**Kick-off: 20-litre crop-spraying hexacopter**

Our dealers sell to spraying contractors and small farms whose plots are too steep, wet or broken up for a tractor. They want a battery-powered hexacopter that one person can set up at the field's edge. We plan 3,000 a year.

**What it must do**
- Carry 20 litres (20 kg) of spray and put out at least 2.5 L/min, so that the tank is empty before the battery is.
- Hover for 0.14 h with a full tank, at 5.7 kW from the pack.
- Take off at no more than 55 kg.
- Give thrust of twice its weight for a few seconds, for gusts and recovery.
- Survive a flat landing at 3 g with a full tank.

**Handling**
- Fold by hand, without tools, into 1,350 × 950 × 1,050 mm for a pickup bed.
- Tank and battery come out by hand. The filling opening is at least 80 mm across, for buckets.

**Surroundings**
- Fields at 0 to 40 °C, with dust, rain, farm chemicals and a daily hose-down. Electronics protected to IP65.

**Must fit**
- The 14-cell, 51.8 V, 22 Ah pack that our dealers stock. It weighs 6.0 kg and measures 92 × 170 mm, 95 × 173 mm over its lid, and 251 mm high with its handle. Each 92 mm side has a latch groove 157 mm above the base.

**Cost and works**
- Works cost of US$3,500 without the battery. Dealers stock the spares, so few different ones, please.
- We mould plastics and assemble light metalwork. Our injection presses take no piece over 500 mm in any direction, and we have no welders.

**Design reasoning**

### What the rotors must lift

The mass budget is 26.7 kg dry, so 46.7 kg with 20 kg of spray. A rotor then lifts 46.7 × 9.81 / 6 = 76 N in a hover. At the 55 kg limit it lifts 90 N. I size the structure for 190 N on every rotor for seconds: 6 × 190 = 1,140 N, or 2.5 times the budgeted weight. The 3 g landing at 55 kg puts 55 × 9.81 × 3 / 4 = 405 N on each of four legs.

### Liquid in the middle

The load changes by 20 kg in one flight, so it belongs on the rotors' common centre. The six rotors' mean position lies within 1 mm of the body's origin, and the tank's foot is centred 4.5 mm behind it. Slinging the tank under a closed body would bury the filler beneath the electronics and lengthen the legs. Instead the tank drops through the body and rests its shoulders on two rails, which leave 250 mm for its 232 mm foot. The battery stands upright behind it, and the avionics lie in front.

The tank is blow moulded in HDPE, 2.7 mm thick, with room for foam above the 20-litre mark. Its mouth is 90 mm wide.

### A body that fits the presses

The body is 724 mm long over its rims. One moulded tub is ruled out by the 500 mm press limit, and a welded frame by the lack of welders. So there are two PA6-GF30 housings, joined by 20 × 50 × 2 mm aluminium box rails. At 3,000 a year moulds are worth having, because each housing also forms the seats for three arms, two legs, a board and a sealed cover.

Nylon creeps under a bolt. Every M5 frame bolt therefore passes a steel limiter in the wall, and a spacer where it crosses a rail.

The front corner arms lie at rail height, and each shares two bolts with its rail. The rear corner arms lie above the rails, so an extruded beam joins their sockets. It takes 190 N × 0.70 m = 133 N m.

### Two ways to fold

A corner arm needs 725 mm from fold to rotor. Hung downwards from 625 mm, it would strike the ground. The corner arms therefore swing sideways through 113° along the body. The front pair lies at 625 mm and the rear pair at 694 mm, which leaves 29 mm between their tubes as they cross.

The nose and tail arms are 520 mm long. These do hang down, and end 55 mm above the ground.

### Locking the arms

A bolt through the fold would be loose within its hole's clearance, and the rotor magnifies that play. Instead the open tube lies in a cast half shell, a shoe on the tube fills the open side, and a sleeve screws over both on a cone. Each turn of the M45 × 2 thread closes the cone by 0.19 mm on the radius, so wear is taken up. One shoe and one sleeve serve all six arms, which suits the cost aim and the dealers' shelves.

Sockets and roots are die cast in A380, because 18,000 sockets and as many roots a year are too many to mill.

The tubes are bought carbon, 40 mm outside and 37 mm inside. At the sleeve's end the peak moment is 190 × 0.642 = 122 N m, which over 1,683 mm³ gives 72 MPa. Aluminium of the same section would bear that and cost less, but adds 0.9 kg and about 3% to the hover power. I keep carbon.

### Direct drive, controller under the motor

A reducer would allow a smaller motor, but adds six gearboxes to keep sealed in dust. I use a bought stator and magnet kit in our own cast base and bell, driving a 900 mm propeller directly. The nearest rotor axes are 927 mm apart, so a larger disc would soon overlap its neighbour.

| | Torque | Phase current |
|---|---|---|
| Hover, 76 N | 3.5 N m | 37 A |
| Continuous limit | 5.7 N m | 60 A |
| Peak | 9.0 N m | 95 A |

At an estimated 0.046 N m per newton, 5.7 N m holds 124 N, against 90 N at the mass limit. The peak of 190 N needs 8.7 N m. The 80 A controller, good for 150 A for 3 s, has room to spare; the motor's heat sets the 60 A limit. Two 6001 bearings carry the shaft.

With the controller in the body, three heavy phase leads would run down each arm. In a box under the motor it needs only two 12 AWG supply wires and a signal pair, and the rotor's wash cools the quarter of its lid left bare; its heat is to be tested at 40 °C.

The blades are moulded in fibre-filled nylon. Laminated carbon blades would be lighter, but the cost aim decides against them. Each turns on an 8 mm shoulder screw between a cast hub and a plate. A blade pulls about 2.5 kN at full speed, so the screw sees 2,500 / (2 × 50) = 25 MPa in shear. The moulded root's strength, creep and fatigue are still to be worked out.

### Spray under the wash

A separate boom would need its own fold. Four forks under the corner arms carry eight nozzles, where the wash drives the drops down. A 01 tip passes about 0.39 L/min at 3 bar, so eight give 3.1 L/min and empty the tank in 6.4 minutes. The bought diaphragm pump gives up to 8 L/min. Pump and flow meter sit on the front leg brace, clear of the tank. The forks swing aside so that the arms can pass.

### Legs without welding

Legs, skids and braces are sawn aluminium tubes, held in moulded sockets and split tees by M4 cross bolts. A bent leg is replaced with a hex key and a spanner.

### Power, wires and hoses

The pack feeds the rear board through a 150 A anti-spark plug. Two 10 AWG feeders run inside the rails to the front board, at 28 A each in a hover. Each arm's plug passes a 24 mm hole, which a split grommet then closes, so an arm comes off without cutting its wires. The compass stands on a mast under the canopy, away from the motor feeds. Hoses are push-in, 12 mm to the first tee and 8 mm beyond.

### Building and servicing

Rails, housings, boards, beam and sockets go together first. Legs, pump, finished arms, avionics, battery well and covers follow, then tank, battery and propellers. The tank overhangs the canopy and comes out first. Eight screws then free the canopy, and its gasket stays on the housing.

To fold, the rear arms go first with their forks swung out. To lift the tank, the union nut at its outlet is undone by hand.

### Check against the brief

None of the changes required below before release is in the model yet: it still has the 150 A plug and its circuit, the present cross beam, the thin socket shells with their present arm locks, and the unreduced mass.

- **20 litres:** met; the tank holds about 28, so the full mark has foam room above it.
- **2.5 L/min:** 3.1 L/min at 3 bar, which empties the tank within the 8.4-minute hover; pressure at the far nozzles to be tested.
- **0.14 h at 5.7 kW:** the time is to be tested; the power is missed. On the 46.7 kg budget it holds, using 0.80 of 1.14 kWh. A fuller count of wiring and fittings points to about 51 kg. Power would then exceed 5.7 kW, at 5.7 × (51 / 46.7)^1.5 = 6.5 kW, and the flight would take 80% of the charge. To be weighed and flown. I see no cheap way to shed 4.3 kg, but that much, and whatever the stronger plug and sockets below add, must come off before release. Where from is still to be worked out.
- **55 kg:** not shown: the estimate of 51 kg comes within a tenth of the limit, before the stronger plug and sockets. To be recounted with them and weighed.
- **Twice its weight:** missed as drawn. The rotors give 2.5 times by calculation, 2.3 at 51 kg, to be tested on a thrust stand and with the pack. But the 150 A plug is overloaded for those seconds: twice the budgeted weight takes about 110 × 2^1.5 = 311 A, and at 190 N a rotor it carries about 5,700 / 51.8 × (190 / 76)^1.5 = 435 A, and more as the pack's voltage sags. Before release, plug, socket, leads, studs, both boards and feeders must be rated for their share of that peak and of 228 A steadily, with a new cross beam, whose 16 mm wide window takes no larger socket; and the pack's fuse and protection must be proved at both, as a trip would stop all six rotors.
- **3 g landing:** to be tested at the nylon sockets and tees. The foam feet load each skid 130 mm beyond its leg, so it bends with 405 × 0.130 = 53 N m, or about 114 MPa. The leg tubes see about 44 MPa from their lean, and at most 86 MPa at the foot if they took all of that moment.
- **Folded size:** met, about 1,210 × 840 × 917 mm, with the front blades turned 22° outward.
- **No tools:** met for the arms. Each catch should release at about 40 N, so the tank's four take 160 N and the battery's two 80 N, besides the weight; to be tested.
- **80 mm opening:** met, 90 mm.
- **IP65:** to be tested. Body and controller boxes are gasketed. The motors are open, varnished and self-draining. Pack, pump and flow meter stand outside; their own sealing has to be confirmed.
- **Dealers' pack:** it fits with less than 1 mm of play, so packs must be measured, and it needs the new plug; whether it can give the peak current is to be tested.
- **Presses, no welding:** met; the longest injection moulding is about 454 mm. The tank, 730 mm tall, is blow moulded.
- **US$3,500:** not costed, and must be before release. Shared arm locks, cast sockets and moulded blades serve it.
- **0 to 40 °C, farm chemicals:** not shown. Hover power must be worked out for hot air, about 4% up on 15 °C, and the plastics tested in the chemicals.
- **One person:** to be tried; without tank and battery, 19 to 23 kg is left to lift.

Weak spots, all still open:
- The corner sockets' half shell is the tightest metal part. I estimate up to 156 MPa locally at peak thrust with the loosest pivot, against a yield of 160 MPa. That margin is too thin for a casting that holds an arm in flight: before release the shell must be thickened outward until the stress is at most 160 / 1.5 = 107 MPa, with cone, sleeve and shoe enlarged alike on all six arms, and load tested. The cone's root already fills the corner socket's height of 52 mm, so the sockets, the rear cover's seats on them and the stops of the nose and tail arms have to be worked out anew with it.
- All six motors at their continuous limit would draw 228 A through a 150 A plug, so until that is replaced, sustained thrust is about 1.2 times the budgeted weight.
- The phase leads bend more tightly than is usual, once, at assembly; to be tested under vibration.
- The motor feeds have no fuses, because a blown one would stop a rotor. But a short could burn a feed or trip the pack, so protection that still passes 73 A has to be worked out before release.
- Only friction keeps the lock sleeves from unscrewing in flight; a hand-released catch must be added before release.

design.py (build123d, millimetres) builds the pieces and their assembly, and ends with product, the parts list, where each made piece names the folder of its shop programs. Part 1 of 4:

FILE: design.py
"""Six-rotor crop sprayer, 20 litres: x forward, y left, z up, origin on the ground between the legs."""

import functools
import math

from build123d import *


CUT = Mode.SUBTRACT
UP = (Align.CENTER, Align.CENTER, Align.MIN)
X, Y, Z = Vector(1, 0, 0), Vector(0, 1, 0), Vector(0, 0, 1)
BOTH = (1, -1)
CLEAR = {3: 3.4, 4: 4.5, 5: 5.5, 8: 8.4}  # clearance holes, ISO 273
SHUT_OFF = 4  # lean of the faces on which a mould's halves shut, degrees

# Rails
RAIL_W, RAIL_H, RAIL_WALL, RAIL_LENGTH = 20, 50, 2, 368
RAIL_X, RAIL_Y, RAIL_Z = -4, 135, 625
RAIL_END = {end: RAIL_X + end * RAIL_LENGTH / 2 for end in BOTH}
RAIL_BOLT_X = {end: [RAIL_X + end * x for x in (108, 172)] for end in BOTH}
RAIL_SPACER, SPACER_HOLE = (8, 5.3, RAIL_W - RAIL_WALL), 7.97  # pressed-in spacers keep the bolts from crushing the section
FLANGE_NUT_H = 7.1  # DIN 6926 M5
LIMITER_D, LIMITER_FLANGE, LIMITER_T = 10, 15, 1.5  # steel sleeves in the walls, so that every frame bolt clamps metal on metal
BOLT_RISE = 13  # side bolts stand in pairs, this far above and below a rail's or an arm's axis

# Housings
WALL, FLOOR_Z, BOSS_Z, RIB_Z = 3, 585, 600, 597
WALL_ROUND, RIB_ROUND = 1.5, 0.8  # inside corners of mouldings: between walls, and at the roots of ribs
RAIL_ROOM = 0.6  # over and inboard of a rail, in its window; the limiters and the floor's bosses seat it
SEAT_Y, SEAT_PROUD, TUB_DRAFT, STEP_Z = 149.5, 1.6, 0.55, 614
TUB_Y, SEAT_WALL = SEAT_Y - SEAT_PROUD, SEAT_Y - RAIL_Y - RAIL_W / 2
FRONT_X, REAR_X, NOSE_X, TAIL_X = 92, -100, 332, -317
FRONT_SEAM = [(0, 676), (208, 676), (340, 742), (500, 742)]  # x, z of the joint under the canopy
REAR_SEAM = [(-600, 754), (150, 700)]
FRONT_RIM = [(FRONT_X, 0), (FRONT_X, 163), (208, 166), (340, 114), (374, 0)]
REAR_RIM = [(-350, 0), (-338, 70), (-317, 76), (-263, 154), (REAR_X, 154), (REAR_X, 0)]
LIP_HALF = {1: 108, -1: 67}  # the rims stand far out at nose and tail; their roots are rounded over this half width
WELL_MOUTH = [(-256, 0), (-256, 56), (-226, 112), (REAR_X, 108)]
GATE_LAND_X, GATE_LAND_W, GATE_LAND_H = REAR_RIM[0][0] - 0.6, 4, 1.8  # a land keeps the rear cover's gate scar off its gasket
COVER_WALL, GASKET_T, GASKET_W, GASKET_SET = 2.5, 4, 6, 2.6  # sponge, squeezed by 35%
CUP_BORE, CUP_SLOT = 6.8, 4.2  # two of a cover's screws take up 1.1 mm of unlike shrinkage between them
FLUTE_SCREW, LEDGE_SCREW = (99.5, 50), (-125, 117)  # these hold the covers' edges that face the tank
CANOPY_SCREWS = [(x, side * y) for x, y in (FLUTE_SCREW, (112, 156.5), (195, 159), (347, 55)) for side in BOTH]
TAIL_SCREWS = [(-330, side * 52) for side in BOTH]
LEDGE_SCREWS = [(LEDGE_SCREW[0], side * LEDGE_SCREW[1]) for side in BOTH]
INSERT_HOLE = {3: 4, 4: 5.6}  # for heat-set inserts, 4.6 and 6.3 over their knurls
GROMMET_HOLE, GROMMET_BORE, GROMMET_PANEL = 24, 9.6, 3.8  # the hole passes an XT90 plug; a split grommet then grips the wires
LEAD_EXIT = (125, -84)  # pump and meter leads leave through the floor
AERIALS = [(251, side * 112) for side in BOTH]
VENT, VENT_D, VENT_PITCH, VENT_THREAD, VENT_NUT_H, VENT_HOLE = (161, 17), 32, 1.5, 10, 5, 32.4  # a membrane vent in the floor gives the barometer the outside pressure
# Ribs stand beside the sockets' bolts, and lead the arms' bending into floor and rim.
RIB_DRAFT = 0.55
CROSS_RIBS = {1: [(190, RIB_Z, 2), (219.5, 655, 3.2)], -1: [(-146, RIB_Z, 2), (-203.5, RIB_Z, 2), (-249, 623, 2.5)]}  # x, top, thickness
RIB_PAIRS = {  # ends of the top edge, thickness
    1: [((FRONT_X, 45, 596), (219.5, 45, 596), 2), ((219.5, 42, 650), (NOSE_X, 42, 692), 2.5), ((240.5, 42, 610), (240.5, SEAT_Y, 658), 3),
        ((316, 22, 728), (NOSE_X, 22, 734), 2)],
    -1: [((-230, 42, 596), (REAR_X, 42, 596), 2), ((TAIL_X, 42, 733), (-293, 42, 728), 2.2), ((TAIL_X, 22, 733), (-293, 22, 728), 2.2)]}
# The rear arms stand above the rails, so a beam joins their sockets: 133 N m at peak thrust, 75 MPa beside its window
BEAM_W, BEAM_FOOT, BEAM_TOP, BEAM_WALL, BEAM_PORT, BEAM_THREAD = 24, 676, 720, 1.8, 9.6, 18
BEAM_HALF, BEAM_WINDOW = SEAT_Y - 3.75, (16, 32, 7)

# Arms
TUBE_D, TUBE_BORE, TUBE_START, TUBE_PAST = 40, 37, 10, 36
LONG_ARM, SHORT_ARM, SWEEP = 725, 520, 23  # fold to rotor; the corner arms' angle off the lateral axis
CORNER_Y, FRONT_ARM_X, REAR_ARM_X = 183, 220, -229
FRONT_ARM_Z, REAR_ARM_Z, END_ARM_Z = RAIL_Z, 694, 666
PIVOT_OFFSET, PIVOT_D, EYE_D, EYE_HALF = 26, 6, 18, 18.5
BUSH_D, BUSH_HOLE, BUSH_LENGTH, BUSH_FLANGE = 10, 9.97, 10, 2
CORNER_HALF, SOCKET_HALF, SOCKET_FACE, CRADLE_END, CRADLE_BORE = 26.2, 25.8, 30, 58, 40.3
SOCKET_BACK, SEAT_T, END_FLANGE_T = CORNER_Y - SEAT_Y, 5, 5
SOCKET_BOLTS, SOCKET_WAY = (-10, FRONT_ARM_X - RAIL_BOLT_X[1][1]), 16  # along the seat, toward the body's middle
BEAM_X = REAR_ARM_X + SOCKET_BOLTS[0]
END_BACK, END_BOLTS = 44, [(y * BOLT_RISE, z * 32) for y in BOTH for z in BOTH]
PIVOT_HOLE, PIVOT_SEAT, PIVOT_SPOT, BOLT_SPOT = PIVOT_D + 0.1, 23.8, 18, 10  # the pivot's seats leave room for a socket spanner, DIN 974-2
WIRE_WAY = 26
WING_SCREWS, WING_SEAT = [(16, -22), (-24, 22)], CORNER_HALF - 0.3
LOCK_D, LOCK_CORE, LOCK_PITCH, SHOE_THREAD, LOCK_START, LOCK_TRAVEL = 45, 42.9, 2, 61.5, 67, 30  # M45 x 2
CONE_X, ROOT_SCREW_X, SHOE_START, SHOE_R = 31, 22, 13, 22.5
SLEEVE_START, SLEEVE_END = SOCKET_FACE + 5, 83  # it can run on 4 mm, which takes up 0.37 mm on the cone's radius
# An end arm hangs against a rubber buffer on an M8 bolt, 50 from its pivot: 100 N at the motor puts 1 kN on it
BUFFER_D, BUFFER_L, STOP_SEAT = 20, 42, 24.6
END_STOP = (PIVOT_OFFSET - BUFFER_D / 2 - 23.6, PIVOT_OFFSET + 50)
CONE_START, CONE_END = 25.3, 22.8  # radii of the cone that the sleeve grips
CRADLE_LIP, CRADLE_RISE, CRADLE_RUN_OUT = 6, 8, 4  # the lips' height at the cradle's end, their slope in degrees and their radius into the socket's face
CRADLE_ROUND = 0.8  # at the root of a corner socket's cradle
TONGUE = [(12, 11.5), (CRADLE_END + 2, 12.5)]  # station and half width
TONGUE_CREST = 40  # the tongue joins the cone here, which keeps it thin enough to mould
CLIP_X, CLIP_W, CLIP_T, CLIP_FLANGE = 132, 22, 4, (39, -22, 31)  # flange: width, foot and top
CLIP_SCREWS = [(side * 15, z) for side in BOTH for z in (-17, 26)]
HOSE_CLIP_X, HOSE_DROP, STRAP_X = 215, 26, 200
HOSE_TIES = [(295, 35), (370, 35), (505, 90)]  # station, and degrees below the level: the hose passes the arm clip in its open mouth

# Drives, from the tube's axis under the motor
BOX_BACK, BOX_FRONT, BOX_HALF, BOX_UNDER, BOX_TOP, BOX_WALL, LID_T = -75, 42, 30.5, 21, 44, 2.8, 1.5
LID_ROUND, LID_SEAL_W, LID_SEAL_T, LID_SEAL_SET = 5, 3, 1.5, 1  # the screw bosses stop the lid when its gasket is squeezed by a third
WINDOW_X, WINDOW_L, WINDOW_W = 14, 32, 17  # from the box into the tube; it passes an XT90 plug
RIVET_D, RIVET_HOLE, RIVET_GRIP, MOUNT_RIVET_X = 4, 4.1, 6, -8  # ISO 15983 blind rivets, 4 x 10
MOUNT_RIVET_Y = TUBE_BORE / 2 + RIVET_GRIP
CLAMP_BACK, CLAMP_D, LUG_HALF, LUG_Z, CLAMP_SCREWS = -38, 47, 7.5, -31, (-30, 0, 31)
MOTOR_SCREWS, MOTOR_SEAT = [(x * 19, y * 24) for x in BOTH for y in BOTH], 22
LID_SCREWS = [(-69, side * 24) for side in BOTH]
CONTROLLER_END, CONTROLLER_L, CONTROLLER_W, CONTROLLER_H, SPREADER_T = 0, 70, 36, 18, 3
PHASE_X, PHASE_HOLE, PHASE_BOSS, PHASE_WIRE = 29, 17, 22, 6.2  # AWG8 leads
PHASE_LEADS = [(3.6, -2.1), (-3.6, -2.1), (0, 4.2)]
PHASE_TAB_Y, PHASE_TAB_Z, SUPPLY_Y = (-13, -6, 13), 29.5, 3.4  # at the controller's end; the phase leads pass on both sides of the supply lead
BASE_Z, BASE_D, BASE_T, PILLAR_D, PILLAR_TOP = BOX_TOP + LID_T, 72, 6, 36, 78
BASE_RIM_D, BASE_RIM_T, BASE_EDGE = 100, 2, 0.4
STATOR_D, STATOR_Z, STATOR_H, STATOR_SLOTS, POLES = 96, 56, 16, 36, 40
SHAFT_D, BEARING_D, BEARING_W, BEARING_Z = 12, 28, 8, (50, 68)  # 6001 bearings
BELL_D, RING_BORE, RING_Z, RING_TOP, RING_EDGE, BELL_TOP, BELL_VENTS = 104, 101, 52, 77, 0.3, 90, 18
SPIGOT_D, SPIGOT_Z, PILLAR_FIT, SHAFT_PRESS = RING_BORE - 0.06, RING_TOP - 3, PILLAR_D - 0.04, SHAFT_D + 0.04
BEARING_SEAT, JOURNAL_D = BEARING_D - 0.02, SHAFT_D - 0.02  # N7 and f6: only the outer rings are pressed
BEARING_GAP = BEARING_Z[1] - BEARING_Z[0] - BEARING_W
OUTER_SPACER, INNER_SPACER = (BEARING_D - 0.2, 24, BEARING_GAP), (15.8, 12.2, BEARING_GAP)  # of one length, so that no ring is pushed against its balls
BORE_GROOVE_D, BORE_GROOVE_W, BORE_CLIP_T = 29.4, 1.3, 1.2  # groove for a DIN 472 circlip, 28 x 1.2
PILOT_D, PILOT_FIT, PILOT_H = 15, 14.94, 4
HUB_SCREWS = [(x * 11, y * 11) for x in BOTH for y in BOTH]
HUB_UNDER, HUB_TOP, HUB_PLATE_T, WASHER_T, BLADE_ROOT_T, BLADE_PIVOT = 3.8, 8.6, 3, 1.6, 8, 36
# A blade pulls 2.5 kN at full speed: 25 MPa in the screw's shoulder, which is in double shear, and 26 MPa between bush and blade.
SHOULDER_D, SHOULDER_L, BLADE_BUSH_D, BLADE_EYE, WAVE_T, WAVE_SET = 8, 20, 12, 11.92, 0.5, 1  # ISO 7379 shoulder screw; thickness and fitted height of the wave washer
BLADE_CAMBER, BLADE_CONE = 0.05, 1.2  # camber of the chord, cone in degrees; a rotor lifts 80 N at 2,200 rpm and 190 N at 3,400
HUB_GAP = BLADE_ROOT_T + 2 * WASHER_T + WAVE_SET
BLADE_ROWS = [  # from the pivot: station, leading edge, chord, thickness, angle
    (7.5, 12.5, 25, 5.6, 0), (24, 14, 29, 5.8, 2), (45, 16, 39, 5.6, 11), (72, 20, 58, 5.5, 18), (100, 24, 70, 5.5, 19), (150, 24, 67, 5, 16),
    (210, 22, 59, 4.5, 12.5), (275, 19, 50, 4, 10.5), (340, 16, 40, 3.2, 8.5), (385, 13, 32, 2.6, 7.5), (414, 8, 22, 2, 7)]

# Landing gear
LEG_X, TRACK, LEG_LEAN, LEG_D, GEAR_WALL = 135, 560, 15, 25, 1.5
SKID_D, SKID_LENGTH, FOAM_D, FOAM_LENGTH = 22, 716, 45, 185
SKID_Z = FOAM_D / 2
BRACE_D, BRACE_Z, BRACE_GAP = 20, 270, 17
TEE_WALL, TEE_HALF, TEE_REACH, TEE_BOLT, TEE_BOSS, CLAMP_GAP, BORE_DRAFT = 3, 22, 48, 34, 4, 0.6, 0.6
SEAT_PLAY, PLUG_PRESS = 0.25, 0.1  # of a tube in a moulded socket; of a soft plug in a bore
LEG_SOCKET_LENGTH, LEG_SOCKET_BOLT, LEG_STOP, LEG_FLANGE_T, LEG_SLIT = 58, 46, 8, 4, 32
LEG_SEAT = LEG_D + 0.03  # reamed H8
LEG_BOLTS = [(x * 24, y) for x in BOTH for y in (5, -17)]

# Tank and battery
TANK_WALL, TANK_ROUND, TANK_FOOT, TANK_VEE = 2.7, 10, 205, 16
TANK_HALF, TANK_FRONT, TANK_BACK, TANK_CROWN, TANK_RIB_Z, TANK_RIB = 116, 86, -95, 6, range(275, 600, 70), 12  # crowned and ribbed against the liquid's head
LEVEL_Z = (350, 485, 620, 718)  # 5, 10, 15 and 20 litres; the room over the last, to 28 litres, is for foam and slosh
TANK_BLENDS = 5, 1, 0.8  # where the deck, the foot and the handle meet the shoulder
TANK_SEAT = RAIL_Z + RAIL_H / 2
FILLER, FILLER_TILT, NECK_D, NECK_H, NECK_PITCH = (106, 0, 870), 12, 109, 26, 6
OUTLET_D, OUTLET_H, OUTLET_PITCH, OUTLET_RUN_ON = 36, 18, 5, 0.05  # its thread runs on past the mould's seam by this part of a turn
NECK_BORE, NECK_ROUND, OUTLET_BORE = 90, 6, OUTLET_D - 2 * TANK_WALL
NECK_THREAD_Z, OUTLET_THREAD_Z, NECK_THREAD_H, THREAD_H, THREAD_FLANK, THREAD_CREST = 7.5, 6, 2.5, 1.5, 20, 1.5
NECK_TURN, NECK_TURNS = 50, 1.7  # the thread starts and ends clear of the mould's parting
CAP_BORE, CAP_ROOT, CAP_GROOVE, CAP_RELIEF = NECK_D + 1, NECK_D + 2 * NECK_THREAD_H + 0.6, 2, (-2.5, -7.5)  # the threads overlap by 2 mm a side
CAP_LEAD = (CAP_ROOT - CAP_BORE) / 2  # both ends of the cap's thread are chamfered to its root
SEAL_D, SEAL_T, SEAL_SET, SEAL_BORE, CAP_D, CAP_WALL, CAP_SKIRT = CAP_BORE, 2, 1.35, 90, 118.4, 3, 23
BATTERY_X, BATTERY_L, BATTERY_W, BATTERY_H = -166, 92, 170, 213
WELL_WALL, PAD_T, POWER_X, POWER_SCREW = 2.5, 6, BEAM_X, 21
WELL_PLAY, WELL_FLARE_Z, WELL_FLARE = 0.6, 704, 25  # the mouth flares by 7 mm a side or more
POWER_PANEL, POWER_FLANGE, POWER_BACK = 5, 4, 19
POWER_Z = BEAM_TOP + POWER_FLANGE + POWER_PANEL
BATTERY_Z = BOSS_Z + WELL_WALL + PAD_T
WELL_SCREWS = [(BATTERY_X + x * 30, y * 74) for x in BOTH for y in BOTH]
WELL_DRAINS, DRAIN_D = [(BATTERY_X, side * 74) for side in BOTH], 6  # rain and rinse water leave through the floor
# Two sprung catches hold the battery and four the tank. Each lets go at about 40 N on the handle
CATCH_W, CATCH_FOOT, CATCH_HOOK, CATCH_HOOK_Z, CATCH_RETURN, CATCH_SCREWS = 30, 4, 3, 40, 30, [(side * 9, 15) for side in BOTH]
CATCH_SEAT_Z, TANK_CATCH_X, TANK_CATCH_Z = 726, [RAIL_X + end * 38 for end in BOTH], RAIL_Z - RAIL_H / 2 - CATCH_FOOT
GUIDE_X, GUIDE_Z, GUIDE_T = {1: 56.5, -1: -67.5}, 640, 12
GUIDE_EDGE = [(0, 0), (18, -20), (31, -20), (31, 0)]

# Spray gear
FORK_BACK, ROD_OFFSET, ROD_D, ROD_WALL, ROD_TOP, ROD_FOOT = 104, 35, 20, 2, -6, -163
ROD_BOLTS = (-12, -143)
COLLAR_SCREW, COLLAR_LUG, COLLAR_HALF, ROD_BOSS = 29, 6.5, 15, 13.5
HEEL_HALF, HEEL_ROOM = 7.5, 2.5
CHEEK_TIP, CHEEK_LAND = (-54.3, -7.2), 1.8  # y, z; over it the cheeks' ends lean back with the mould's shut-off, under it lies the gate's land
NOZZLE_CUP_WALL = 2  # leaves a flat seat for the nozzle inside the cup's fillet
NOZZLE_SPAN, NOZZLE_Z, EYE_T = 150, -203, 3
PLATE_T, PUMP_Y, PUMP_Z, METER_Y, METER_Z = 2, -27, 225, -130, 322
PLATE_BOLTS = (-100, 25)
PUMP_BOLTS = [(y * 32, z) for y in BOTH for z in (20, 75)]
METER_BOLTS = [(y * 24, 0) for y in BOTH]
FITTING_EYE = 12  # a push-in fitting's screw eye lies this far from both of its bores
MAIN_TEE, SIDE_TEE, REAR_ELBOW = (255, 0), (192, 72), (-192, 84)  # under the floor

# Electronics
BOARD_L, BOARD_W, BOARD_T, FRONT_BOARD_X, REAR_BOARD_X = 72, 150, 2, 169, -255
BOARD_Z = {1: BOSS_Z, -1: STEP_Z + 13}
BOARD_HOLES = [(x * 31, y) for x in BOTH for y in (-70, 0, 70)]
LAMP_BOARD_D, LAMP_BOARD_T = 35, 1.6
DECK_X, DECK_Z, DECK_L, DECK_W, DECK_T = 210, 700, 150, 180, 2
DECK_POSTS = [(x, side * y) for x, y in ((148, 82), (270, 60)) for side in BOTH]
DECK_WINDOW = (-56, 16, 70)  # middle, length, width
PACK_VOLTS, MOTOR_AMPS, PUMP_AMPS, FEEDER_AMPS, PACK_AMPS = 51.8, 18, 1.6, 28, 110  # in a hover with 20 litres
TORQUE_PER_AMP, PHASE_AMPS, PEAK_AMPS = 0.095, 60, 95  # N m/A; the motor's continuous and peak currents, which are set as its controller's limits
ARM_AMPS = 38  # what one controller draws from the pack at the motor's continuous torque
FRONT_ARMS, REAR_ARMS = ("nose", "front left", "front right"), ("tail", "rear left", "rear right")
THROTTLE = {name: f"PWM{k}" for k, name in enumerate(FRONT_ARMS + REAR_ARMS, 1)}
LINK_NETS, SPRAY_NETS = ["GND", *[THROTTLE[name] for name in REAR_ARMS], "GND"], ["GND", "+5VMETER", "FLOW", "PUMP"]
CONTROLLER_NETS = ["GND", "+5V", *SPRAY_NETS[2:], *THROTTLE.values()]
SIGNAL_PINS = dict(zip(FRONT_ARMS + REAR_ARMS, (2, 3, 4) * 2), link=5, spray=6, controller=10)  # no two latched plugs on a board are alike
SIGNAL_X, FEED_X, FUSED_X, LEAD_PITCH, LEAD_HOLE = -29, -7, 14, 18, 6
STUD_D, STUD_H, LUG_T = 12, 8, 1.5
SOCKET_PLACES = {
    1: {"left feeder": (FEED_X, 60), "right feeder": (FEED_X, -60), "nose": (FEED_X, 0), "front left": (FEED_X, 40), "front right": (FEED_X, -40),
        "pump": (FUSED_X, -50), "power module": (FUSED_X, 50),
        "nose signal": (SIGNAL_X, -12), "front left signal": (SIGNAL_X, 41), "front right signal": (SIGNAL_X, -38),
        "link": (SIGNAL_X, 56), "spray": (SIGNAL_X, -56), "controller": (SIGNAL_X, 19)},
    -1: {"battery": (-16, 0), "left feeder": (FEED_X, 60), "right feeder": (FEED_X, -60), "tail": (FEED_X, -26), "rear left": (FEED_X, 43), "rear right": (FEED_X, -43),
         "tail signal": (SIGNAL_X, -56), "rear left signal": (SIGNAL_X, 41), "rear right signal": (SIGNAL_X, -41), "link": (SIGNAL_X, 56)}}
SOCKETS = {end: {name: (f"J{k}", at) for k, (name, at) in enumerate(places.items(), 1)} for end, places in SOCKET_PLACES.items()}
# name: place on the deck, size, and its JST GH sockets as (x, y, way out, pins)
MODULES = {"Flight controller": ((240, 0), (48, 72, 18), {"board": (-24, 18, -X, 10), "radio": (-24, -22, -X, 4), "supply": (-10, 36, Y, 6), "position": (14, 36, Y, 4)}),
           "Power module": ((185, 68), (40, 32, 15), {"out": (20, 0, X, 6)}),
           "Radio receiver": ((215, -68), (50, 36, 15), {"out": (-25, 6, -X, 4)})}
MODULE_SOCKET_Z, RECEIVER_X, MAST_H = 8, 198, 76  # the mast holds the compass under the canopy's crown, 115 mm over the nearest motor feed


def sin(degrees):
    return math.sin(math.radians(degrees))


def cos(degrees):
    return math.cos(math.radians(degrees))


def tan(degrees):
    return math.tan(math.radians(degrees))


LEG_SPAN = (FLOOR_Z - SKID_Z) / cos(LEG_LEAN)
LEG_TOP_Y = TRACK / 2 - LEG_SPAN * sin(LEG_LEAN)
BRACE_UP = (BRACE_Z - SKID_Z) / cos(LEG_LEAN)
BRACE_HALF = TRACK / 2 - BRACE_UP * sin(LEG_LEAN)
FOLDED_Y = CORNER_Y + PIVOT_OFFSET * (1 + sin(SWEEP))
CLIP_EYE = (FOLDED_Y - SEAT_Y, REAR_ARM_Z - FRONT_ARM_Z)
SEAT_NORMAL, SEAT_ALONG = Vector(cos(SWEEP), sin(SWEEP)), Vector(-sin(SWEEP), cos(SWEEP))


# Features that many pieces share

def peg(at, way, d, length, draft=0.0, mode=Mode.ADD):
    """A round boss or hole from a point along a direction; it narrows by the draft angle."""
    with Locations(Plane(Vector(at), z_dir=way)):
        if draft:
            Cone(d / 2, d / 2 - length * tan(draft), length, align=UP, mode=mode)
        else:
            Cylinder(d / 2, length, align=UP, mode=mode)


def bore(at, way, d, length):
    """A hole through, centred on a point."""
    peg(Vector(at) - way * length / 2, way, d, length, mode=CUT)


def block(xs, ys, zs, mode=Mode.ADD):
    with Locations((sum(xs) / 2, sum(ys) / 2, sum(zs) / 2)):
        Box(*(abs(b - a) for a, b in (xs, ys, zs)), mode=mode)


def outline(plane, points, radius=0, inset=0):
    with BuildSketch(plane) as sketch:
        Polygon(*points, align=None)
        if inset:
            offset(amount=-inset, kind=Kind.INTERSECTION)
        if radius:
            fillet(sketch.vertices(), radius)
    return sketch.sketch


def prism(plane, points, length, radius=0, inset=0, mode=Mode.ADD):
    extrude(outline(plane, points, radius, inset), length, dir=plane.z_dir, mode=mode)


def pad(plane, length, width, height, radius=0, draft=0.0, mode=Mode.ADD):
    """A rectangular boss, rib or pocket on a plane; it narrows by the draft angle."""
    ends = []
    for rise in (0, height):
        less = rise * tan(draft)
        with BuildSketch(plane.offset(rise)) as end:
            if radius:
                RectangleRounded(length - 2 * less, width - 2 * less, radius - less)
            else:
                Rectangle(length - 2 * less, width - 2 * less)
        ends.append(end.sketch)
    if draft:
        loft(ends, ruled=True, mode=mode)
    else:
        extrude(ends[0], height, mode=mode)


def turned(points, axis=Axis.Z, mode=Mode.ADD):
    """A profile of (radius, station) revolved about Z or X."""
    section = outline(Plane.XZ, points if axis == Axis.Z else [(x, -r) for r, x in points])
    revolve(section, axis, mode=mode)


def level(x, y, z):
    return Plane((x, y, z))


def mirrored(half):
    return half + [(x, -y) for x, y in reversed(half) if y]


def seam_z(seam, x):
    (x0, z0), (x1, z1) = next(pair for pair in zip(seam, seam[1:]) if x <= pair[1][0])
    return z0 + (z1 - z0) * (x - x0) / (x1 - x0)


def above(seam, lift=0.0):
    """All that lies over the joint between a housing and its cover."""
    with BuildPart() as room:
        prism(Plane.XZ.offset(-900), [(-1200, seam[0][1] + lift), *[(x, z + lift) for x, z in seam[:-1]], (seam[-1][0], seam[-1][1] + lift),
                                      (1200, seam[-1][1] + lift), (1200, 1500), (-1200, 1500)], 1800)
    return room.part


def walls(points, lean):
    """Facets that stand on a half outline, rear to front, and lean outward by an angle."""
    pairs = [(Vector(a), Vector(b)) for a, b in zip(points, points[1:])]
    return [(a, b, a + Z + Z.cross(b - a).normalized() * tan(lean)) for a, b in pairs]


def ramp(a, b):
    """A facet across the aircraft, through two points (x, z)."""
    return (a[0], 0, a[1]), (b[0], 0, b[1]), (a[0], 100, a[1])


def facetted(facets, inside, inset=0.0, radius=0.0, sides=BOTH):
    """The body within facets of three points each, and their mirror images; its edges may be rounded."""
    with BuildPart() as body:
        with Locations(inside):
            Box(900, 900, 900)
        for corners in facets:
            for side in sides:
                a, b, c = (Vector(x, side * y, z) for x, y, z in corners)
                normal = (b - a).cross(c - a).normalized()
                normal *= 1 if normal.dot(a - Vector(inside)) > 0 else -1
                if side == sides[0] or abs(normal.Y) > 1e-9:
                    split(bisect_by=Plane(a - normal * (radius or inset), z_dir=normal), keep=Keep.BOTTOM)
        if radius:
            offset(amount=radius - inset, kind=Kind.ARC)
    return body.part


SLANT = Axis((0, 0, 0), (3, 2, 1))


def blend(body, radius):
    """Rounds the edges that the last feature made."""
    fillet(body.edges(Select.NEW).sort_by(SLANT), radius)


def corners(body, hollow=True):
    """A body's sharp inside corners, or else its sharp outside ones."""
    normals, found = {}, ShapeList()
    for face in body.faces():
        for edge in face.edges():
            normal = face.normal_at(edge @ 0.5)
            if edge in normals and normals[edge].cross(normal).dot(edge % 0.5) * (1 if hollow else -1) > sin(5):
                found.append(edge)
            normals[edge] = normal
    return found.sort_by(SLANT)


def rounded(room, radius=WALL_ROUND):
    """The hollow of a moulding with its edges rounded, which leaves fillets between the walls."""
    with BuildPart() as core:
        add(room)
        fillet(corners(core, hollow=False), radius)
    return core.part


# Body

@functools.cache
def front_tub(inset=0.0):
    sides = walls([(FRONT_X + 1, 0, FLOOR_Z), (FRONT_X + 1, TUB_Y, FLOOR_Z), (246, TUB_Y, FLOOR_Z), (NOSE_X - SEAT_PROUD, 113, FLOOR_Z),
                   (NOSE_X - SEAT_PROUD, 0, FLOOR_Z)], TUB_DRAFT)
    chin = [((334, 112, 738), (331, 48, 630), (284, 112, FLOOR_Z)), ramp((331, 628), (300, FLOOR_Z))]
    return facetted([ramp((0, FLOOR_Z), (1, FLOOR_Z)), *sides, *chin], (200, 0, 650), inset)


@functools.cache
def rear_tub(inset=0.0):
    sides = walls([(-250, TUB_Y, FLOOR_Z), (REAR_X - 1.4, TUB_Y, FLOOR_Z), (REAR_X - 1.4, 0, FLOOR_Z)], TUB_DRAFT)
    tail = walls([(TAIL_X + SEAT_PROUD, 0, FLOOR_Z), (TAIL_X + SEAT_PROUD, 70, FLOOR_Z)], TUB_DRAFT)
    cheek = ((-262, 149, 730), (-314, 74, 734), (-253, 148, FLOOR_Z))
    with BuildPart() as tub:
        add(facetted([ramp((0, FLOOR_Z), (1, FLOOR_Z)), *sides, *tail, cheek], (-200, 0, 650), inset))
        add(facetted([ramp((0, STEP_Z), (1, STEP_Z)), ramp((-208, FLOOR_Z), (-230, STEP_Z))], (-300, 0, 550), -inset), mode=CUT)
        fillet(corners(tub), WALL_ROUND + inset)
    return tub.part


def bolt_pairs(end):
    """The middles (x, z) of the pairs of bolts in a housing's side wall; end is 1 in front and -1 behind."""
    arm_x, arm_z = (FRONT_ARM_X, FRONT_ARM_Z) if end > 0 else (REAR_ARM_X, REAR_ARM_Z)
    return sorted({*[(x, RAIL_Z) for x in RAIL_BOLT_X[end]], *[(arm_x - end * s, arm_z) for s in SOCKET_BOLTS]})


def side_holes(end):
    """Holes in a housing's side walls as (x, z, diameter)."""
    arm_x, arm_z = (FRONT_ARM_X, FRONT_ARM_Z) if end > 0 else (REAR_ARM_X, REAR_ARM_Z)
    holes = [(x, z + k * BOLT_RISE, LIMITER_D) for x, z in bolt_pairs(end) for k in BOTH]
    return holes + [(end * CLIP_X + x, arm_z + end * z, INSERT_HOLE[3]) for x, z in CLIP_SCREWS] + [(arm_x - end * SOCKET_WAY, arm_z, GROMMET_HOLE)]


END_HOLES = [(across, END_ARM_Z + rise, LIMITER_D) for rise, across in END_BOLTS] + [(0, END_ARM_Z, GROMMET_HOLE)]
FITTING_SCREWS = {1: [(MAIN_TEE[0] - FITTING_EYE - 2, FITTING_EYE + 2)] + [(SIDE_TEE[0] + side * FITTING_EYE, side * (SIDE_TEE[1] + FITTING_EYE)) for side in BOTH],
                  -1: [(REAR_ELBOW[0] + FITTING_EYE, side * (REAR_ELBOW[1] + FITTING_EYE)) for side in BOTH]}


def web(start, end, thickness):
    """A drafted rib on the floor, under a top edge that runs between two points."""
    a, b = Vector(start), Vector(end)
    along = Vector(b.X - a.X, b.Y - a.Y).normalized()
    across = Z.cross(along)
    with BuildPart() as rib:
        block((-400, 400), (-400, 400), (FLOOR_Z + 2, 800))
        split(bisect_by=Plane(a, z_dir=across.cross(b - a)))
        for side, top in ((-1, a), (1, b)):
            split(bisect_by=Plane(top, z_dir=along * -side - Z * tan(RIB_DRAFT)))
            split(bisect_by=Plane(a + across * side * thickness / 2, z_dir=(b - a).cross(Z * side - across * tan(RIB_DRAFT))))
    add(rib.part)


def bay(end, tub):
    """The room between a housing's walls."""
    with BuildPart() as room:
        add(tub(WALL))
        if end > 0:
            add([flute(side, WALL) for side in BOTH], mode=CUT)
    return rounded(room.part)


def housing(end, tub, seam, rim, bosses, floor_holes):
    """A moulded tub with a sealing rim, and seats for three arms, both rails and two legs. Its inside is"""
    wall_x, end_x, arm_x, arm_z = (FRONT_X, NOSE_X, FRONT_ARM_X, FRONT_ARM_Z) if end > 0 else (REAR_X, TAIL_X, REAR_ARM_X, REAR_ARM_Z)
    leg_bolts = [(end * LEG_X + x, side * (LEG_TOP_Y + y)) for side in BOTH for x, y in LEG_BOLTS]
    with BuildPart() as inside:
        add(bay(end, tub))
        with BuildPart(mode=CUT):
            for x, top, thickness in CROSS_RIBS[end]:
                web((x, -SEAT_Y, top), (x, SEAT_Y, top), thickness)
            for *edge, thickness in RIB_PAIRS[end]:
                for side in BOTH:
                    web(*[(x, side * y, z) for x, y, z in edge], thickness)
        fillet(corners(inside, hollow=False), RIB_ROUND)
        with BuildPart(mode=CUT):
            for at, d, _ in bosses:
                peg(at, -Z, d, at[2] - FLOOR_Z - 2, draft=-1)
            for x, y in leg_bolts:  # the outer bosses bear on the rail
                peg((x, y, BOSS_Z), -Z, 11.5, BOSS_Z - FLOOR_Z - 2, draft=-1)
    with BuildPart() as holes:
        for x, z, d in side_holes(end):
            for side in BOTH:
                peg((x, side * (SEAT_Y + 1), z), Y * -side, d, SEAT_WALL + 2)
        for y, z, d in END_HOLES:
            peg((end_x + end, y, z), X * -end, d, SEAT_WALL + 1.5)
        for side in BOTH:
            block((wall_x - 6.5, wall_x + 6.5), (side * (RAIL_Y - RAIL_W / 2 - RAIL_ROOM), side * (RAIL_Y + RAIL_W / 2 + 0.1)), (RAIL_Z - RAIL_H / 2, TANK_SEAT + RAIL_ROOM))
        for x, y in leg_bolts:
            peg((x, y, FLOOR_Z), Z, INSERT_HOLE[4], BOSS_Z - FLOOR_Z - WALL)
        for x, y, d in floor_holes + [(x, y, CLEAR[4]) for x, y in FITTING_SCREWS[end]]:
            peg((x, y, FLOOR_Z), Z, d, 6)
        for at, _, d in bosses:
            peg(at, -Z, d, 10)
    with BuildPart() as shell:
        prism(level(0, 0, FLOOR_Z), mirrored(rim), 200)
        add(above(seam, -WALL), mode=Mode.INTERSECT)
        add(tub())
        first, last = sorted((wall_x + end * 4, arm_x + end * 23))
        prism(Plane.ZY.offset(-last), mirrored([(arm_z - 25, SEAT_Y), (arm_z + 38, SEAT_Y), (arm_z + 98, SEAT_Y + 0.7)]), last - first)
        block((wall_x + end * 4, RAIL_END[end]), (-SEAT_Y, SEAT_Y), (RAIL_Z - RAIL_H / 2, arm_z))
        block((end_x, end_x - end * 10), (-42, 42), (END_ARM_Z - 27, END_ARM_Z + 27))
        add(above(seam), mode=CUT)
        with BuildPart() as lip:
            add(shell.part)
            block((end_x - 3, end_x + 3), (-LIP_HALF[end], LIP_HALF[end]), (seam_z(seam, end_x) - 8, seam_z(seam, end_x) - 1), Mode.INTERSECT)
            fillet(corners(lip), WALL_ROUND)
        if end > 0:
            fillet([edge for edge in corners(shell) if abs(edge.center().Y) > SEAT_Y], WALL_ROUND)  # under the rim's wide flanks
            add([flute(side) for side in BOTH], mode=CUT)
        add(inside.part, mode=CUT)
        add(holes.part, mode=CUT)
        for seat in COVER_SEATS[end]:
            insert_boss(*seat)
    return shell.part


def insert_boss(x, y, z):
    """A boss through a rim for an M3 heat-set insert; its top limits the gasket's squeeze."""
    peg((x, y, z), -Z, 7, 4.5, draft=-1)
    peg((x, y, z - 4.5), -Z, 8.4, 5.5, draft=1)
    peg((x, y, z), -Z, INSERT_HOLE[3], 8, mode=CUT)


def flute(side, grow=0.0):
    """The front housing's back wall steps in under a screw boss, which so needs no undercut"""
    with BuildPart() as room:
        pad(level(FRONT_X, side * FLUTE_SCREW[1], FLOOR_Z), 30 + 2 * grow, 15 + 2 * grow, FRONT_SEAM[0][1] - FLOOR_Z - WALL + grow, 7 + grow, 0.6)
    return room.part


def screw_cup(x, y, z, height, skin):
    """A sunk seat for a cover's screw. Its slot points to the cover's middle, toward which the moulding shrinks."""
    middle = FRONT_ARM_X if x > 0 else REAR_ARM_X
    with BuildPart() as cup:
        peg((x, y, z), Z, 10, height, draft=-1)
        add(skin, mode=Mode.INTERSECT)
    add(cup.part)
    peg((x, y, z + COVER_WALL), Z, CUP_BORE, 70, draft=-1, mode=CUT)
    with BuildSketch(Plane((x, y, z), x_dir=(x - middle, y, 0))) as slot:
        SlotOverall(CUP_SLOT, CLEAR[3])
    extrude(slot.sketch, 4, both=True, mode=CUT)


def make_front_housing():
    bosses = [((FRONT_BOARD_X + x, y, BOARD_Z[1]), 6.5, 2.4) for x, y in BOARD_HOLES] + [((x, y, BOSS_Z), 11.5, INSERT_HOLE[4]) for x, y in DECK_POSTS]
    holes = [(*LEAD_EXIT, 12), (*VENT, VENT_HOLE)] + [(x, y, 6.5) for x, y in AERIALS]
    with BuildPart() as piece:
        add(housing(1, front_tub, FRONT_SEAM, FRONT_RIM, bosses, holes))
    return piece.part


def make_rear_housing():
    bosses = [((REAR_BOARD_X + x, y, BOARD_Z[-1]), 6.5, 2.4) for x, y in BOARD_HOLES] + [((x, y, BOSS_Z), 8, 2.8) for x, y in WELL_SCREWS]
    bosses += [((x, y, BOSS_Z), DRAIN_D + 5, DRAIN_D) for x, y in WELL_DRAINS]
    with BuildPart() as piece:
        add(housing(-1, rear_tub, REAR_SEAM, REAR_RIM, bosses, [(x, y, DRAIN_D) for x, y in WELL_DRAINS]))
    return piece.part


def on_seam(seam, points):
    return [(x, y, seam_z(seam, x)) for x, y in points]


def cover_seats(seam, points, lift=0.0):
    return [(x, y, z + GASKET_SET + lift) for x, y, z in on_seam(seam, points)]


COVER_SEATS, LEDGE_SEATS = {1: cover_seats(FRONT_SEAM, CANOPY_SCREWS), -1: cover_seats(REAR_SEAM, TAIL_SCREWS, 0.4)}, cover_seats(REAR_SEAM, LEDGE_SCREWS, 0.4)


@functools.cache
def canopy_skin(inset=0.0):
    shoulder, brow = (170, 94, 798), (339, 113, 749)
    facets = [((208, 165, 683), brow, shoulder), (shoulder, brow, (190, 0, 811)), ramp((FRONT_X, 684), (170, 798))]
    return facetted(walls(on_seam(FRONT_SEAM, FRONT_RIM), -2) + facets, (220, 0, 720), inset)


def make_canopy():
    with BuildPart() as piece:
        add(canopy_skin())
        add(rounded(canopy_skin(COVER_WALL)), mode=CUT)
        add(above(FRONT_SEAM, GASKET_SET), mode=Mode.INTERSECT)
        for seat in COVER_SEATS[1]:
            screw_cup(*seat, 60, canopy_skin(1))
    return piece.part


WING_SCREWS_ON_BODY = [(REAR_ARM_X - x * sin(SWEEP) + y * cos(SWEEP), side * (CORNER_Y + x * cos(SWEEP) + y * sin(SWEEP))) for side in BOTH for x, y in WING_SCREWS]


@functools.cache
def rear_cover_skin(inset=0.0):
    ring = walls(on_seam(REAR_SEAM, [(-319, 0)] + REAR_RIM[2:5]), -7) + walls(on_seam(REAR_SEAM, REAR_RIM[4:]), -2)
    ring += [ramp((REAR_X, 751), (-260, 767)), ((REAR_X, 151, 745), (-260, 151, 761), (-260, 138, 767)), ((-261, 150, 761), (-314, 74, 764), (-251, 143, 767))]
    hump = walls(on_seam(REAR_SEAM, REAR_RIM[:2] + [(-296, 82), (-240, 66), (-240, 0)]), -10)
    hump += [ramp((-252, 775), (-322, 783)), ((-348, 0, 750), (-336, 68, 750), (-326, 0, 783))]
    with BuildPart() as skin:
        add(facetted(ring, (-200, 0, 740), inset))
        add(facetted(hump, (-290, 0, 750), inset))
        add(facetted(walls(on_seam(REAR_SEAM, WELL_MOUTH), 8), (-150, 0, 740), -inset), mode=CUT)
        add(above(REAR_SEAM, -20), mode=Mode.INTERSECT)
    return skin.part


@functools.cache
def wing_skin(side, inset=0.0):
    edge = walls(on_seam(REAR_SEAM, [(-152, 144), (-260, 144), (-272, 200), (-208, 227), (-152, 144)]), -10)
    return facetted(edge + [((-157, 154, 730), (-262, 154, 742), (-208, 227, 733))], (-220, side * 180, 725), inset, sides=(side,))


def make_rear_cover():
    with BuildPart() as piece:
        for side in BOTH:
            add(wing_skin(side))
            with BuildPart(mode=CUT) as pocket:
                add(wing_skin(side, COVER_WALL))
                split(bisect_by=Plane((0, side * REAR_RIM[3][1], 720), z_dir=(0, side, -tan(1))))
                fillet(pocket.edges(), WALL_ROUND)
        add(rear_cover_skin())
        add(above(REAR_SEAM, GASKET_SET), mode=Mode.INTERSECT)
        roots = [(x, side * y, 740) for x, y in (WELL_MOUTH[2], (-210, REAR_RIM[3][1] - 2)) for side in BOTH]  # the mouth's corners, and the wings
        fillet([corners(piece).sort_by_distance(at)[0] for at in roots], WALL_ROUND)
        with BuildPart(mode=CUT):
            add(rear_cover_skin(COVER_WALL + WALL_ROUND))
            offset(amount=WALL_ROUND, kind=Kind.ARC)
        with BuildPart():
            pad(level(GATE_LAND_X + 1.5, 0, seam_z(REAR_SEAM, GATE_LAND_X)), 3, GATE_LAND_W, GASKET_SET + GATE_LAND_H, draft=1)
            add(above(REAR_SEAM, GASKET_SET), mode=Mode.INTERSECT)
        hump = Vector(-8, 0, -70)  # square to the top of the tail's hump
        pad(Plane((-304.5, 0, 781.2), x_dir=Y, z_dir=hump), 76, 22, 1.2, 5, 40, CUT)  # sunk panel
        for seat in COVER_SEATS[-1] + LEDGE_SEATS:
            screw_cup(*seat, 60, rear_cover_skin(1))
        for x, y in WING_SCREWS_ON_BODY:
            screw_cup(x, y, REAR_ARM_Z + WING_SEAT, 30, wing_skin(1 if y > 0 else -1, 1))
    return piece.part


def gasket(seam, edge, screws):
    """A sponge band on a housing's rim, with an eye round each screw boss"""
    with BuildPart() as piece:
        prism(level(0, 0, FLOOR_Z), edge, 200, inset=0.3)
        prism(level(0, 0, FLOOR_Z), edge, 200, inset=GASKET_W, mode=CUT)
        for x, y in screws:
            peg((x, y, FLOOR_Z), Z, 13.4, 200)
            peg((x, y, FLOOR_Z), Z, 7.2, 200, mode=CUT)
        add(above(seam), mode=Mode.INTERSECT)
        add(above(seam, GASKET_T), mode=CUT)
    return piece.part


def make_canopy_gasket():
    return gasket(FRONT_SEAM, mirrored(FRONT_RIM[1:]), CANOPY_SCREWS)


def make_rear_gasket():
    return gasket(REAR_SEAM, mirrored(REAR_RIM[:-1] + WELL_MOUTH[:0:-1]), TAIL_SCREWS + LEDGE_SCREWS)


def make_rail():
    with BuildPart() as piece:
        with BuildSketch(Plane.YZ):
            RectangleRounded(RAIL_W, RAIL_H, 1)
            Rectangle(RAIL_W - 2 * RAIL_WALL, RAIL_H - 2 * RAIL_WALL, mode=CUT)
        extrude(amount=RAIL_LENGTH / 2, both=True)
        for x, z in RAIL_HOLES:
            bore((x, 0, z), Y, CLEAR[5], RAIL_W)
            peg((x, 0, z), -Y, SPACER_HOLE, RAIL_W, mode=CUT)
        for x, y in RAIL_RIVETS:
            peg((x, y, 0), -Z, RIVET_HOLE, RAIL_H, mode=CUT)
    return piece.part


RAIL_HOLES = [(x - RAIL_X, k * BOLT_RISE) for end in BOTH for x in RAIL_BOLT_X[end] for k in BOTH]
RAIL_RIVETS = [(middle + x - RAIL_X, TANK_HALF + y - RAIL_Y) for middle in TANK_CATCH_X for x, y in CATCH_SCREWS]
BEAM_PORTS = [REAR_ARM_Z + k * BOLT_RISE for k in BOTH]


def beam_hollow():
    """The inside of the beam's section as (z, x); a screw port stands on its floor, and another hangs from its roof."""
    wall, port, (upper, lower), floor, roof = BEAM_W / 2 - BEAM_WALL, BEAM_PORT / 2, BEAM_PORTS, BEAM_FOOT + BEAM_WALL, BEAM_TOP - BEAM_WALL
    return mirrored([(lower + port, port), (floor, port), (floor, wall), (roof, wall), (roof, 1.5), (upper + port, 1.5), (upper + port, port), (upper - port, port)])


def make_cross_beam():
    """An extrusion between the rear arms' sockets; the power socket sits in its window"""
    with BuildPart() as piece:
        block((-BEAM_W / 2, BEAM_W / 2), (-BEAM_HALF, BEAM_HALF), (BEAM_FOOT, BEAM_TOP))
        prism(Plane.ZX.offset(-BEAM_HALF), beam_hollow(), 2 * BEAM_HALF, mode=CUT)
        pad(level(0, 0, BEAM_FOOT), *BEAM_WINDOW[:2], BEAM_TOP - BEAM_FOOT, BEAM_WINDOW[2], mode=CUT)
        for side in BOTH:
            for z in BEAM_PORTS:
                peg((0, side * BEAM_HALF, z), Y * -side, 5, BEAM_THREAD, mode=CUT)
                peg((0, side * BEAM_HALF, z), Y * -side, 4.2, BEAM_THREAD + 3, mode=CUT)
    return piece.part


def well_body(grow, top=760):
    pad(level(BATTERY_X, 0, BOSS_Z + WELL_WALL - grow), BATTERY_L + WELL_PLAY + 2 * grow, BATTERY_W + WELL_PLAY + 2 * grow, top - BOSS_Z, 6 + grow, -0.6)

def well_mouth(grow, mode=Mode.ADD):
    pad(level(BATTERY_X, 0, WELL_FLARE_Z - grow / sin(WELL_FLARE)), BATTERY_L + WELL_PLAY, BATTERY_W + WELL_PLAY, 32, 6, -WELL_FLARE, mode)


BATTERY_CATCHES = [Pos(BATTERY_X, side * BATTERY_W / 2, CATCH_SEAT_Z) * Rot(0, 0, 90 - side * 90) for side in BOTH]
CATCH_BOSSES = [(catch * Pos(x, y, 0)).position for catch in BATTERY_CATCHES for x, y in CATCH_SCREWS]


def make_battery_well():
    """Guides the battery and closes the rear housing round it; the power socket is screwed under its ledge, and stays on the beam when the well is lifted out."""
    with BuildPart() as piece:
        prism(level(0, 0, 700), mirrored([(-266, 60), (-231, 123), (REAR_X - 3.5, 123)]), 50, radius=3)
        add(above(REAR_SEAM, -WELL_WALL), mode=Mode.INTERSECT)
        well_body(WELL_WALL)
        fillet(piece.edges().group_by(Axis.Z)[0], WELL_WALL + WALL_ROUND)
        well_mouth(WELL_WALL)
        fillet([edge for edge in corners(piece) if WELL_FLARE_Z + 5 < edge.center().Z < CATCH_SEAT_Z], WALL_ROUND)  # under the ledge
        for x, y, z in LEDGE_SEATS:  # gussets under the cover's screws
            root = math.copysign(BATTERY_W / 2, y)
            loft([outline(level(x, 0, z - drop), [(-half, root), (half, root), (half, tip), (-half, tip)]) for drop, half, tip in ((44, 0.7, root * 1.02), (4, 1.1, y))])
        add(above(REAR_SEAM), mode=CUT)
        for at in CATCH_BOSSES:
            peg(at, -Z, 7.6, 4.5, draft=-1)
            peg(at - Z * 4.5, -Z, 7.7, 8.5, draft=1)
            peg(at, -Z, 2.9, 11, draft=0.6, mode=CUT)
        for seat in LEDGE_SEATS:
            insert_boss(*seat)
        gusset_roots = corners(piece).filter_by_position(Axis.X, LEDGE_SCREW[0] - 1.5, LEDGE_SCREW[0] + 1.5)
        fillet([edge for edge in gusset_roots if edge.length > 3 and abs(edge.center().Y) < LEDGE_SCREW[1] - 5], RIB_ROUND)
        with BuildPart(mode=CUT) as pocket:
            well_body(0)
            fillet(pocket.edges().group_by(Axis.Z)[0], WALL_ROUND)
        for end in BOTH:  # upright guide ribs take up the walls' draft
            for side in BOTH:
                for x, y in (((BATTERY_L + WELL_PLAY) / 2 + 1.5, 72), (30, (BATTERY_W + WELL_PLAY) / 2 + 1.5)):
                    peg((BATTERY_X + end * x, side * y, WELL_FLARE_Z + 4), -Z, 2.8, 66)
        well_mouth(0, CUT)
        for way in (Z, -Z):
            pad(Plane((POWER_X, 0, POWER_Z - POWER_PANEL / 2), x_dir=X, z_dir=way), 24, 54, POWER_PANEL / 2, 4, 1)
        pad(level(POWER_X, 0, POWER_Z - POWER_PANEL), 17.4, 31.4, POWER_PANEL, 3, -1, CUT)
        for side in BOTH:
            bore((POWER_X, side * POWER_SCREW, POWER_Z), Z, CLEAR[3], 20)
        for x, y in WELL_SCREWS:
            bore((x, y, BOSS_Z), Z, 4, 8)
        for x, y in WELL_DRAINS:
            bore((x, y, BOSS_Z), Z, DRAIN_D, 8)
    return piece.part


def make_battery_pad():
    with BuildPart() as piece:
        pad(Plane.XY, BATTERY_L - 10, 130, PAD_T, 6)
    return piece.part


def make_catch():
    """y = 0 is the face that it holds. Its arm springs back 3 mm, at 0.7% strain, as that face slides past the lead-in"""
    tip, under = -CATCH_HOOK, CATCH_HOOK_Z + CATCH_HOOK * tan(CATCH_RETURN)
    edge = [(22, 0), (22, CATCH_FOOT), (6, CATCH_FOOT), (4, CATCH_FOOT + 2), (4, under + 0.4), (1.6, under + 1.8), (5, under + 7.4), (2.4, under + 9.4),
            (tip, under + 0.8), (tip, under), (1, CATCH_HOOK_Z - tan(CATCH_RETURN)), (1, 0)]
    with BuildPart() as piece:
        extrude(outline(Plane.YZ, edge), CATCH_W / 2, dir=X, taper=0.55)
        mirror(about=Plane.YZ)
        for x, y in CATCH_SCREWS:
            bore((x, y, 0), Z, RIVET_HOLE, 3 * CATCH_FOOT)
    return piece.part


def make_arm_clip():
    """Holds a folded corner arm. It stands on the side wall at y = 0; its jaws spring 3 mm each over the tube, at 1% strain, and let go at 16 N on the motor."""
    (reach, rise), (width, foot, top) = CLIP_EYE, CLIP_FLANGE
    frame = [(0.4, foot + 1), (12, foot + 4), (reach - 27, rise - 6), (reach - 27, rise + 2), (reach - 35, rise + 2), (7, top + 2), (0.4, top - 2)]
    with BuildPart() as piece:
        extrude(outline(Plane.YZ, frame), CLIP_W / 2, dir=X, taper=0.6)
        extrude(outline(Plane.YZ, frame, inset=CLIP_T - 1), CLIP_W / 2, dir=X, taper=-0.6, mode=CUT)
        pad(Plane((0, reach - 25, rise - 0.5), x_dir=Y, z_dir=X), 7, CLIP_T + 0.4, CLIP_W / 2, draft=0.6)
        peg((0, reach, rise), X, TUBE_D + 2 * CLIP_T, CLIP_W / 2, draft=1)
        peg((0, reach, rise), X, TUBE_D, CLIP_W / 2, draft=-1, mode=CUT)
        extrude(outline(Plane.YZ, [(reach + 4, rise), (reach + 30, rise - 70), (reach + 30, rise + 70)]), CLIP_W / 2, dir=X, taper=-0.6, mode=CUT)
        mirror(about=Plane.YZ)
        with BuildPart():
            prism(Plane.ZX, mirrored([(foot, 0), (foot + 0.3, width / 2 - 3), (foot + 3, width / 2), (top - 3, width / 2), (top - 0.3, width / 2 - 3), (top, 0)]), CLIP_T + 1)
            for side in BOTH:
                split(bisect_by=Plane(Y * CLIP_T, z_dir=(-side * tan(0.6), -1, 0)))
        for x, z in CLIP_SCREWS:
            bore((x, 0, z), Y, CLEAR[3], 2 * CLIP_T + 1)
    return piece.part


def make_deck():
    """Carries the avionics under the canopy"""
    with BuildPart() as piece:
        pad(Plane.XY, DECK_L, DECK_W, DECK_T, 8)
        pad(level(DECK_WINDOW[0], 0, 0), *DECK_WINDOW[1:], DECK_T, 5, mode=CUT)
        for x, y in DECK_POSTS:
            bore((x - DECK_X, y, 0), Z, CLEAR[4], 6)
    return piece.part


# Tank

FILLER_PLANE = Plane(FILLER, x_dir=(cos(FILLER_TILT), 0, -sin(FILLER_TILT)), z_dir=(sin(FILLER_TILT), 0, cos(FILLER_TILT)))


def thread_rib(root, crest, pitch, start, turns, width=THREAD_CREST):
    """A coarse moulded thread about z, from its root radius to its crest; it begins on the x axis."""
    foot = width / 2 + abs(crest - root) * tan(THREAD_FLANK)
    with BuildPart() as rib:
        with BuildLine() as path:
            Helix(pitch, pitch * turns, crest, center=(0, 0, start))
        sweep(outline(Plane.XZ, [(root, start - foot), (crest + 0.04, start - width / 2), (crest, start + width / 2), (root, start + foot)]), path.line, is_frenet=True)
    return rib.part


CATCH_GROOVE = [(y, CATCH_HOOK_Z - 0.2 - y * tan(CATCH_RETURN)) for y in (4, -CATCH_HOOK - 1)] + [(-CATCH_HOOK - 1, CATCH_HOOK_Z + 3), (4, CATCH_HOOK_Z + 13.5)]


@functools.cache
def tank_skin(inset=0.0):
    """The shoulder that lies on the rails, the filler deck, the handle and the foot that hangs through."""
    shoulder = walls([(-98, 0, 700), (-96, 122, 700), (-84, 158, 700), (82, 162, 700), (170, 94, 700), (180, 0, 700)], 0)
    shoulder += [ramp((0, TANK_SEAT), (1, TANK_SEAT)), ((0, 160, 724), (0, 90, 845), (100, 162, 724)), ((0, 0, 856), (0, 90, 846), (100, 0, 856))]
    deck = walls([(8, 0, 845), (12, 84, 845), (128, 82, 845), (168, 46, 845), (175, 0, 845)], 0)[2:]
    deck += [ramp((0, 822), (1, 822)), ((12, 84, 845), (128, 84, 845), (45, 68, 882)), ((8, 0, 848), (12, 84, 848), (40, 0, 884)),
             ramp((FILLER[0], FILLER[2]), (FILLER[0] + cos(FILLER_TILT), FILLER[2] - sin(FILLER_TILT)))]
    foot = walls([(TANK_BACK, 0, 400), (TANK_BACK + TANK_CROWN, 100.2, 400), (-75, TANK_HALF, 400), (64, TANK_HALF, 400), (TANK_FRONT - TANK_CROWN, 98, 400), (TANK_FRONT, 0, 400)], 0)
    foot += [ramp((0, 680), (1, 680)), ((0, 0, TANK_FOOT), (0, TANK_HALF, TANK_FOOT + TANK_VEE), (50, 0, TANK_FOOT))]
    canopy_room = [((FRONT_X - 2, 0, 600), (FRONT_X - 5, 160, 600), (FRONT_X - 2, 0, 700)), ((FRONT_X - 2, 0, 686), (FRONT_X - 5, 160, 686), (168, 0, 800))]
    panel = [((0, 134, 748), (0, 93, 838), (100, 135, 748)), ((0, 134, 748), (100, 135, 744), (0, 160, 734)),
             ((46, 134, 748), (98, 104, 815), (62, 152, 748)), ((-66, 134, 748), (-72, 104, 815), (-80, 152, 748))]
    with BuildPart() as handle:
        prism(Plane.XZ.offset(inset - 21), [(-94, 825), (-88, 914), (18, 917), (50, 868), (50, 825)], 42 - 2 * inset, 16 - inset, inset)
        prism(Plane.XZ.offset(-30), [(-66, 864), (-64, 891), (0, 895), (8, 864)], 60, 9 + inset, -inset, CUT)
        fillet([edge for face in handle.faces().filter_by(Axis.Y) for edge in face.edges()], 8 - inset)
    with BuildPart() as skin:
        add(facetted(shoulder, (0, 0, 750), inset, TANK_ROUND))
        add(facetted(canopy_room, (250, 0, 650), -inset, 12, (1,)), mode=CUT)
        blend(skin, 8 - inset)
        add(facetted(panel, (0, 150, 800), -inset, 1.5, (1,)), mode=CUT)
        split(bisect_by=Plane.ZX)
        mirror(about=Plane.ZX)
        lumps = facetted(deck, (100, 0, 850), inset, 6), facetted(foot, (0, 0, 450), inset, TANK_ROUND + 4), handle.part
        for lump, radius in zip(lumps, TANK_BLENDS):
            add(lump)
            blend(skin, radius + inset)
        for face, way in ((TANK_FRONT, 1), (TANK_BACK, -1)):
            for z in TANK_RIB_Z:
                floor, mouth = face - way * TANK_RIB, face + way * 4
                prism(Plane.XZ.offset(-130), [(floor, z - 7), (mouth, z - 19), (mouth, z + 19), (floor, z + 7)], 260, 3 + inset, -inset, CUT)
        for side in BOTH:  # grooves for the catches
            prism(Plane.YZ.offset(-100), [(side * (TANK_HALF + y), TANK_CATCH_Z + z) for y, z in CATCH_GROOVE], 200, 0.5 + inset, -inset, CUT)
        peg(FILLER_PLANE.offset(-10).origin, FILLER_PLANE.z_dir, NECK_D - 2 * inset, NECK_H + 10 - inset)
        blend(skin, 3 + inset)
        fillet(skin.faces().sort_by_distance(FILLER_PLANE.offset(NECK_H).origin)[0].edges(), NECK_ROUND - inset)
        peg((0, 0, TANK_FOOT + 10), -Z, OUTLET_D - 2 * inset, OUTLET_H + 10)
        blend(skin, 2 + inset)
        if not inset:
            add(FILLER_PLANE * Rot(0, 0, NECK_TURN) * thread_rib(NECK_D / 2 - 0.4, NECK_D / 2 + NECK_THREAD_H, NECK_PITCH, NECK_THREAD_Z, NECK_TURNS))
            rib = thread_rib(OUTLET_D / 2 - 0.4, OUTLET_D / 2 + THREAD_H, OUTLET_PITCH, OUTLET_THREAD_Z - OUTLET_RUN_ON * OUTLET_PITCH, 1.5 + 2 * OUTLET_RUN_ON)
            add(Pos(0, 0, TANK_FOOT - OUTLET_H) * Rot(0, 0, -360 * OUTLET_RUN_ON) * rib)
            for z in LEVEL_Z[:-1]:  # level marks on the left side, and the long full line
                pad(Plane((0, TANK_HALF - 0.5, z), x_dir=X, z_dir=Y), 24, 2.5, 0.8, draft=30)
            pad(Plane((-1, 159.5, LEVEL_Z[-1]), x_dir=(83, 2, 0), z_dir=(-2, 83, 0)), 100, 2.5, 0.8, draft=30)
    return skin.part


def make_tank():
    with BuildPart() as piece:
        add(tank_skin())
        add(tank_skin(TANK_WALL), mode=CUT)
        bore(FILLER_PLANE.offset(NECK_H).origin, FILLER_PLANE.z_dir, NECK_BORE, 10)
    return piece.part


CAP_THREAD_Z = NECK_THREAD_Z - NECK_H - SEAL_SET + 0.3  # where the cap's groove passes the start of the neck's thread, flank on flank
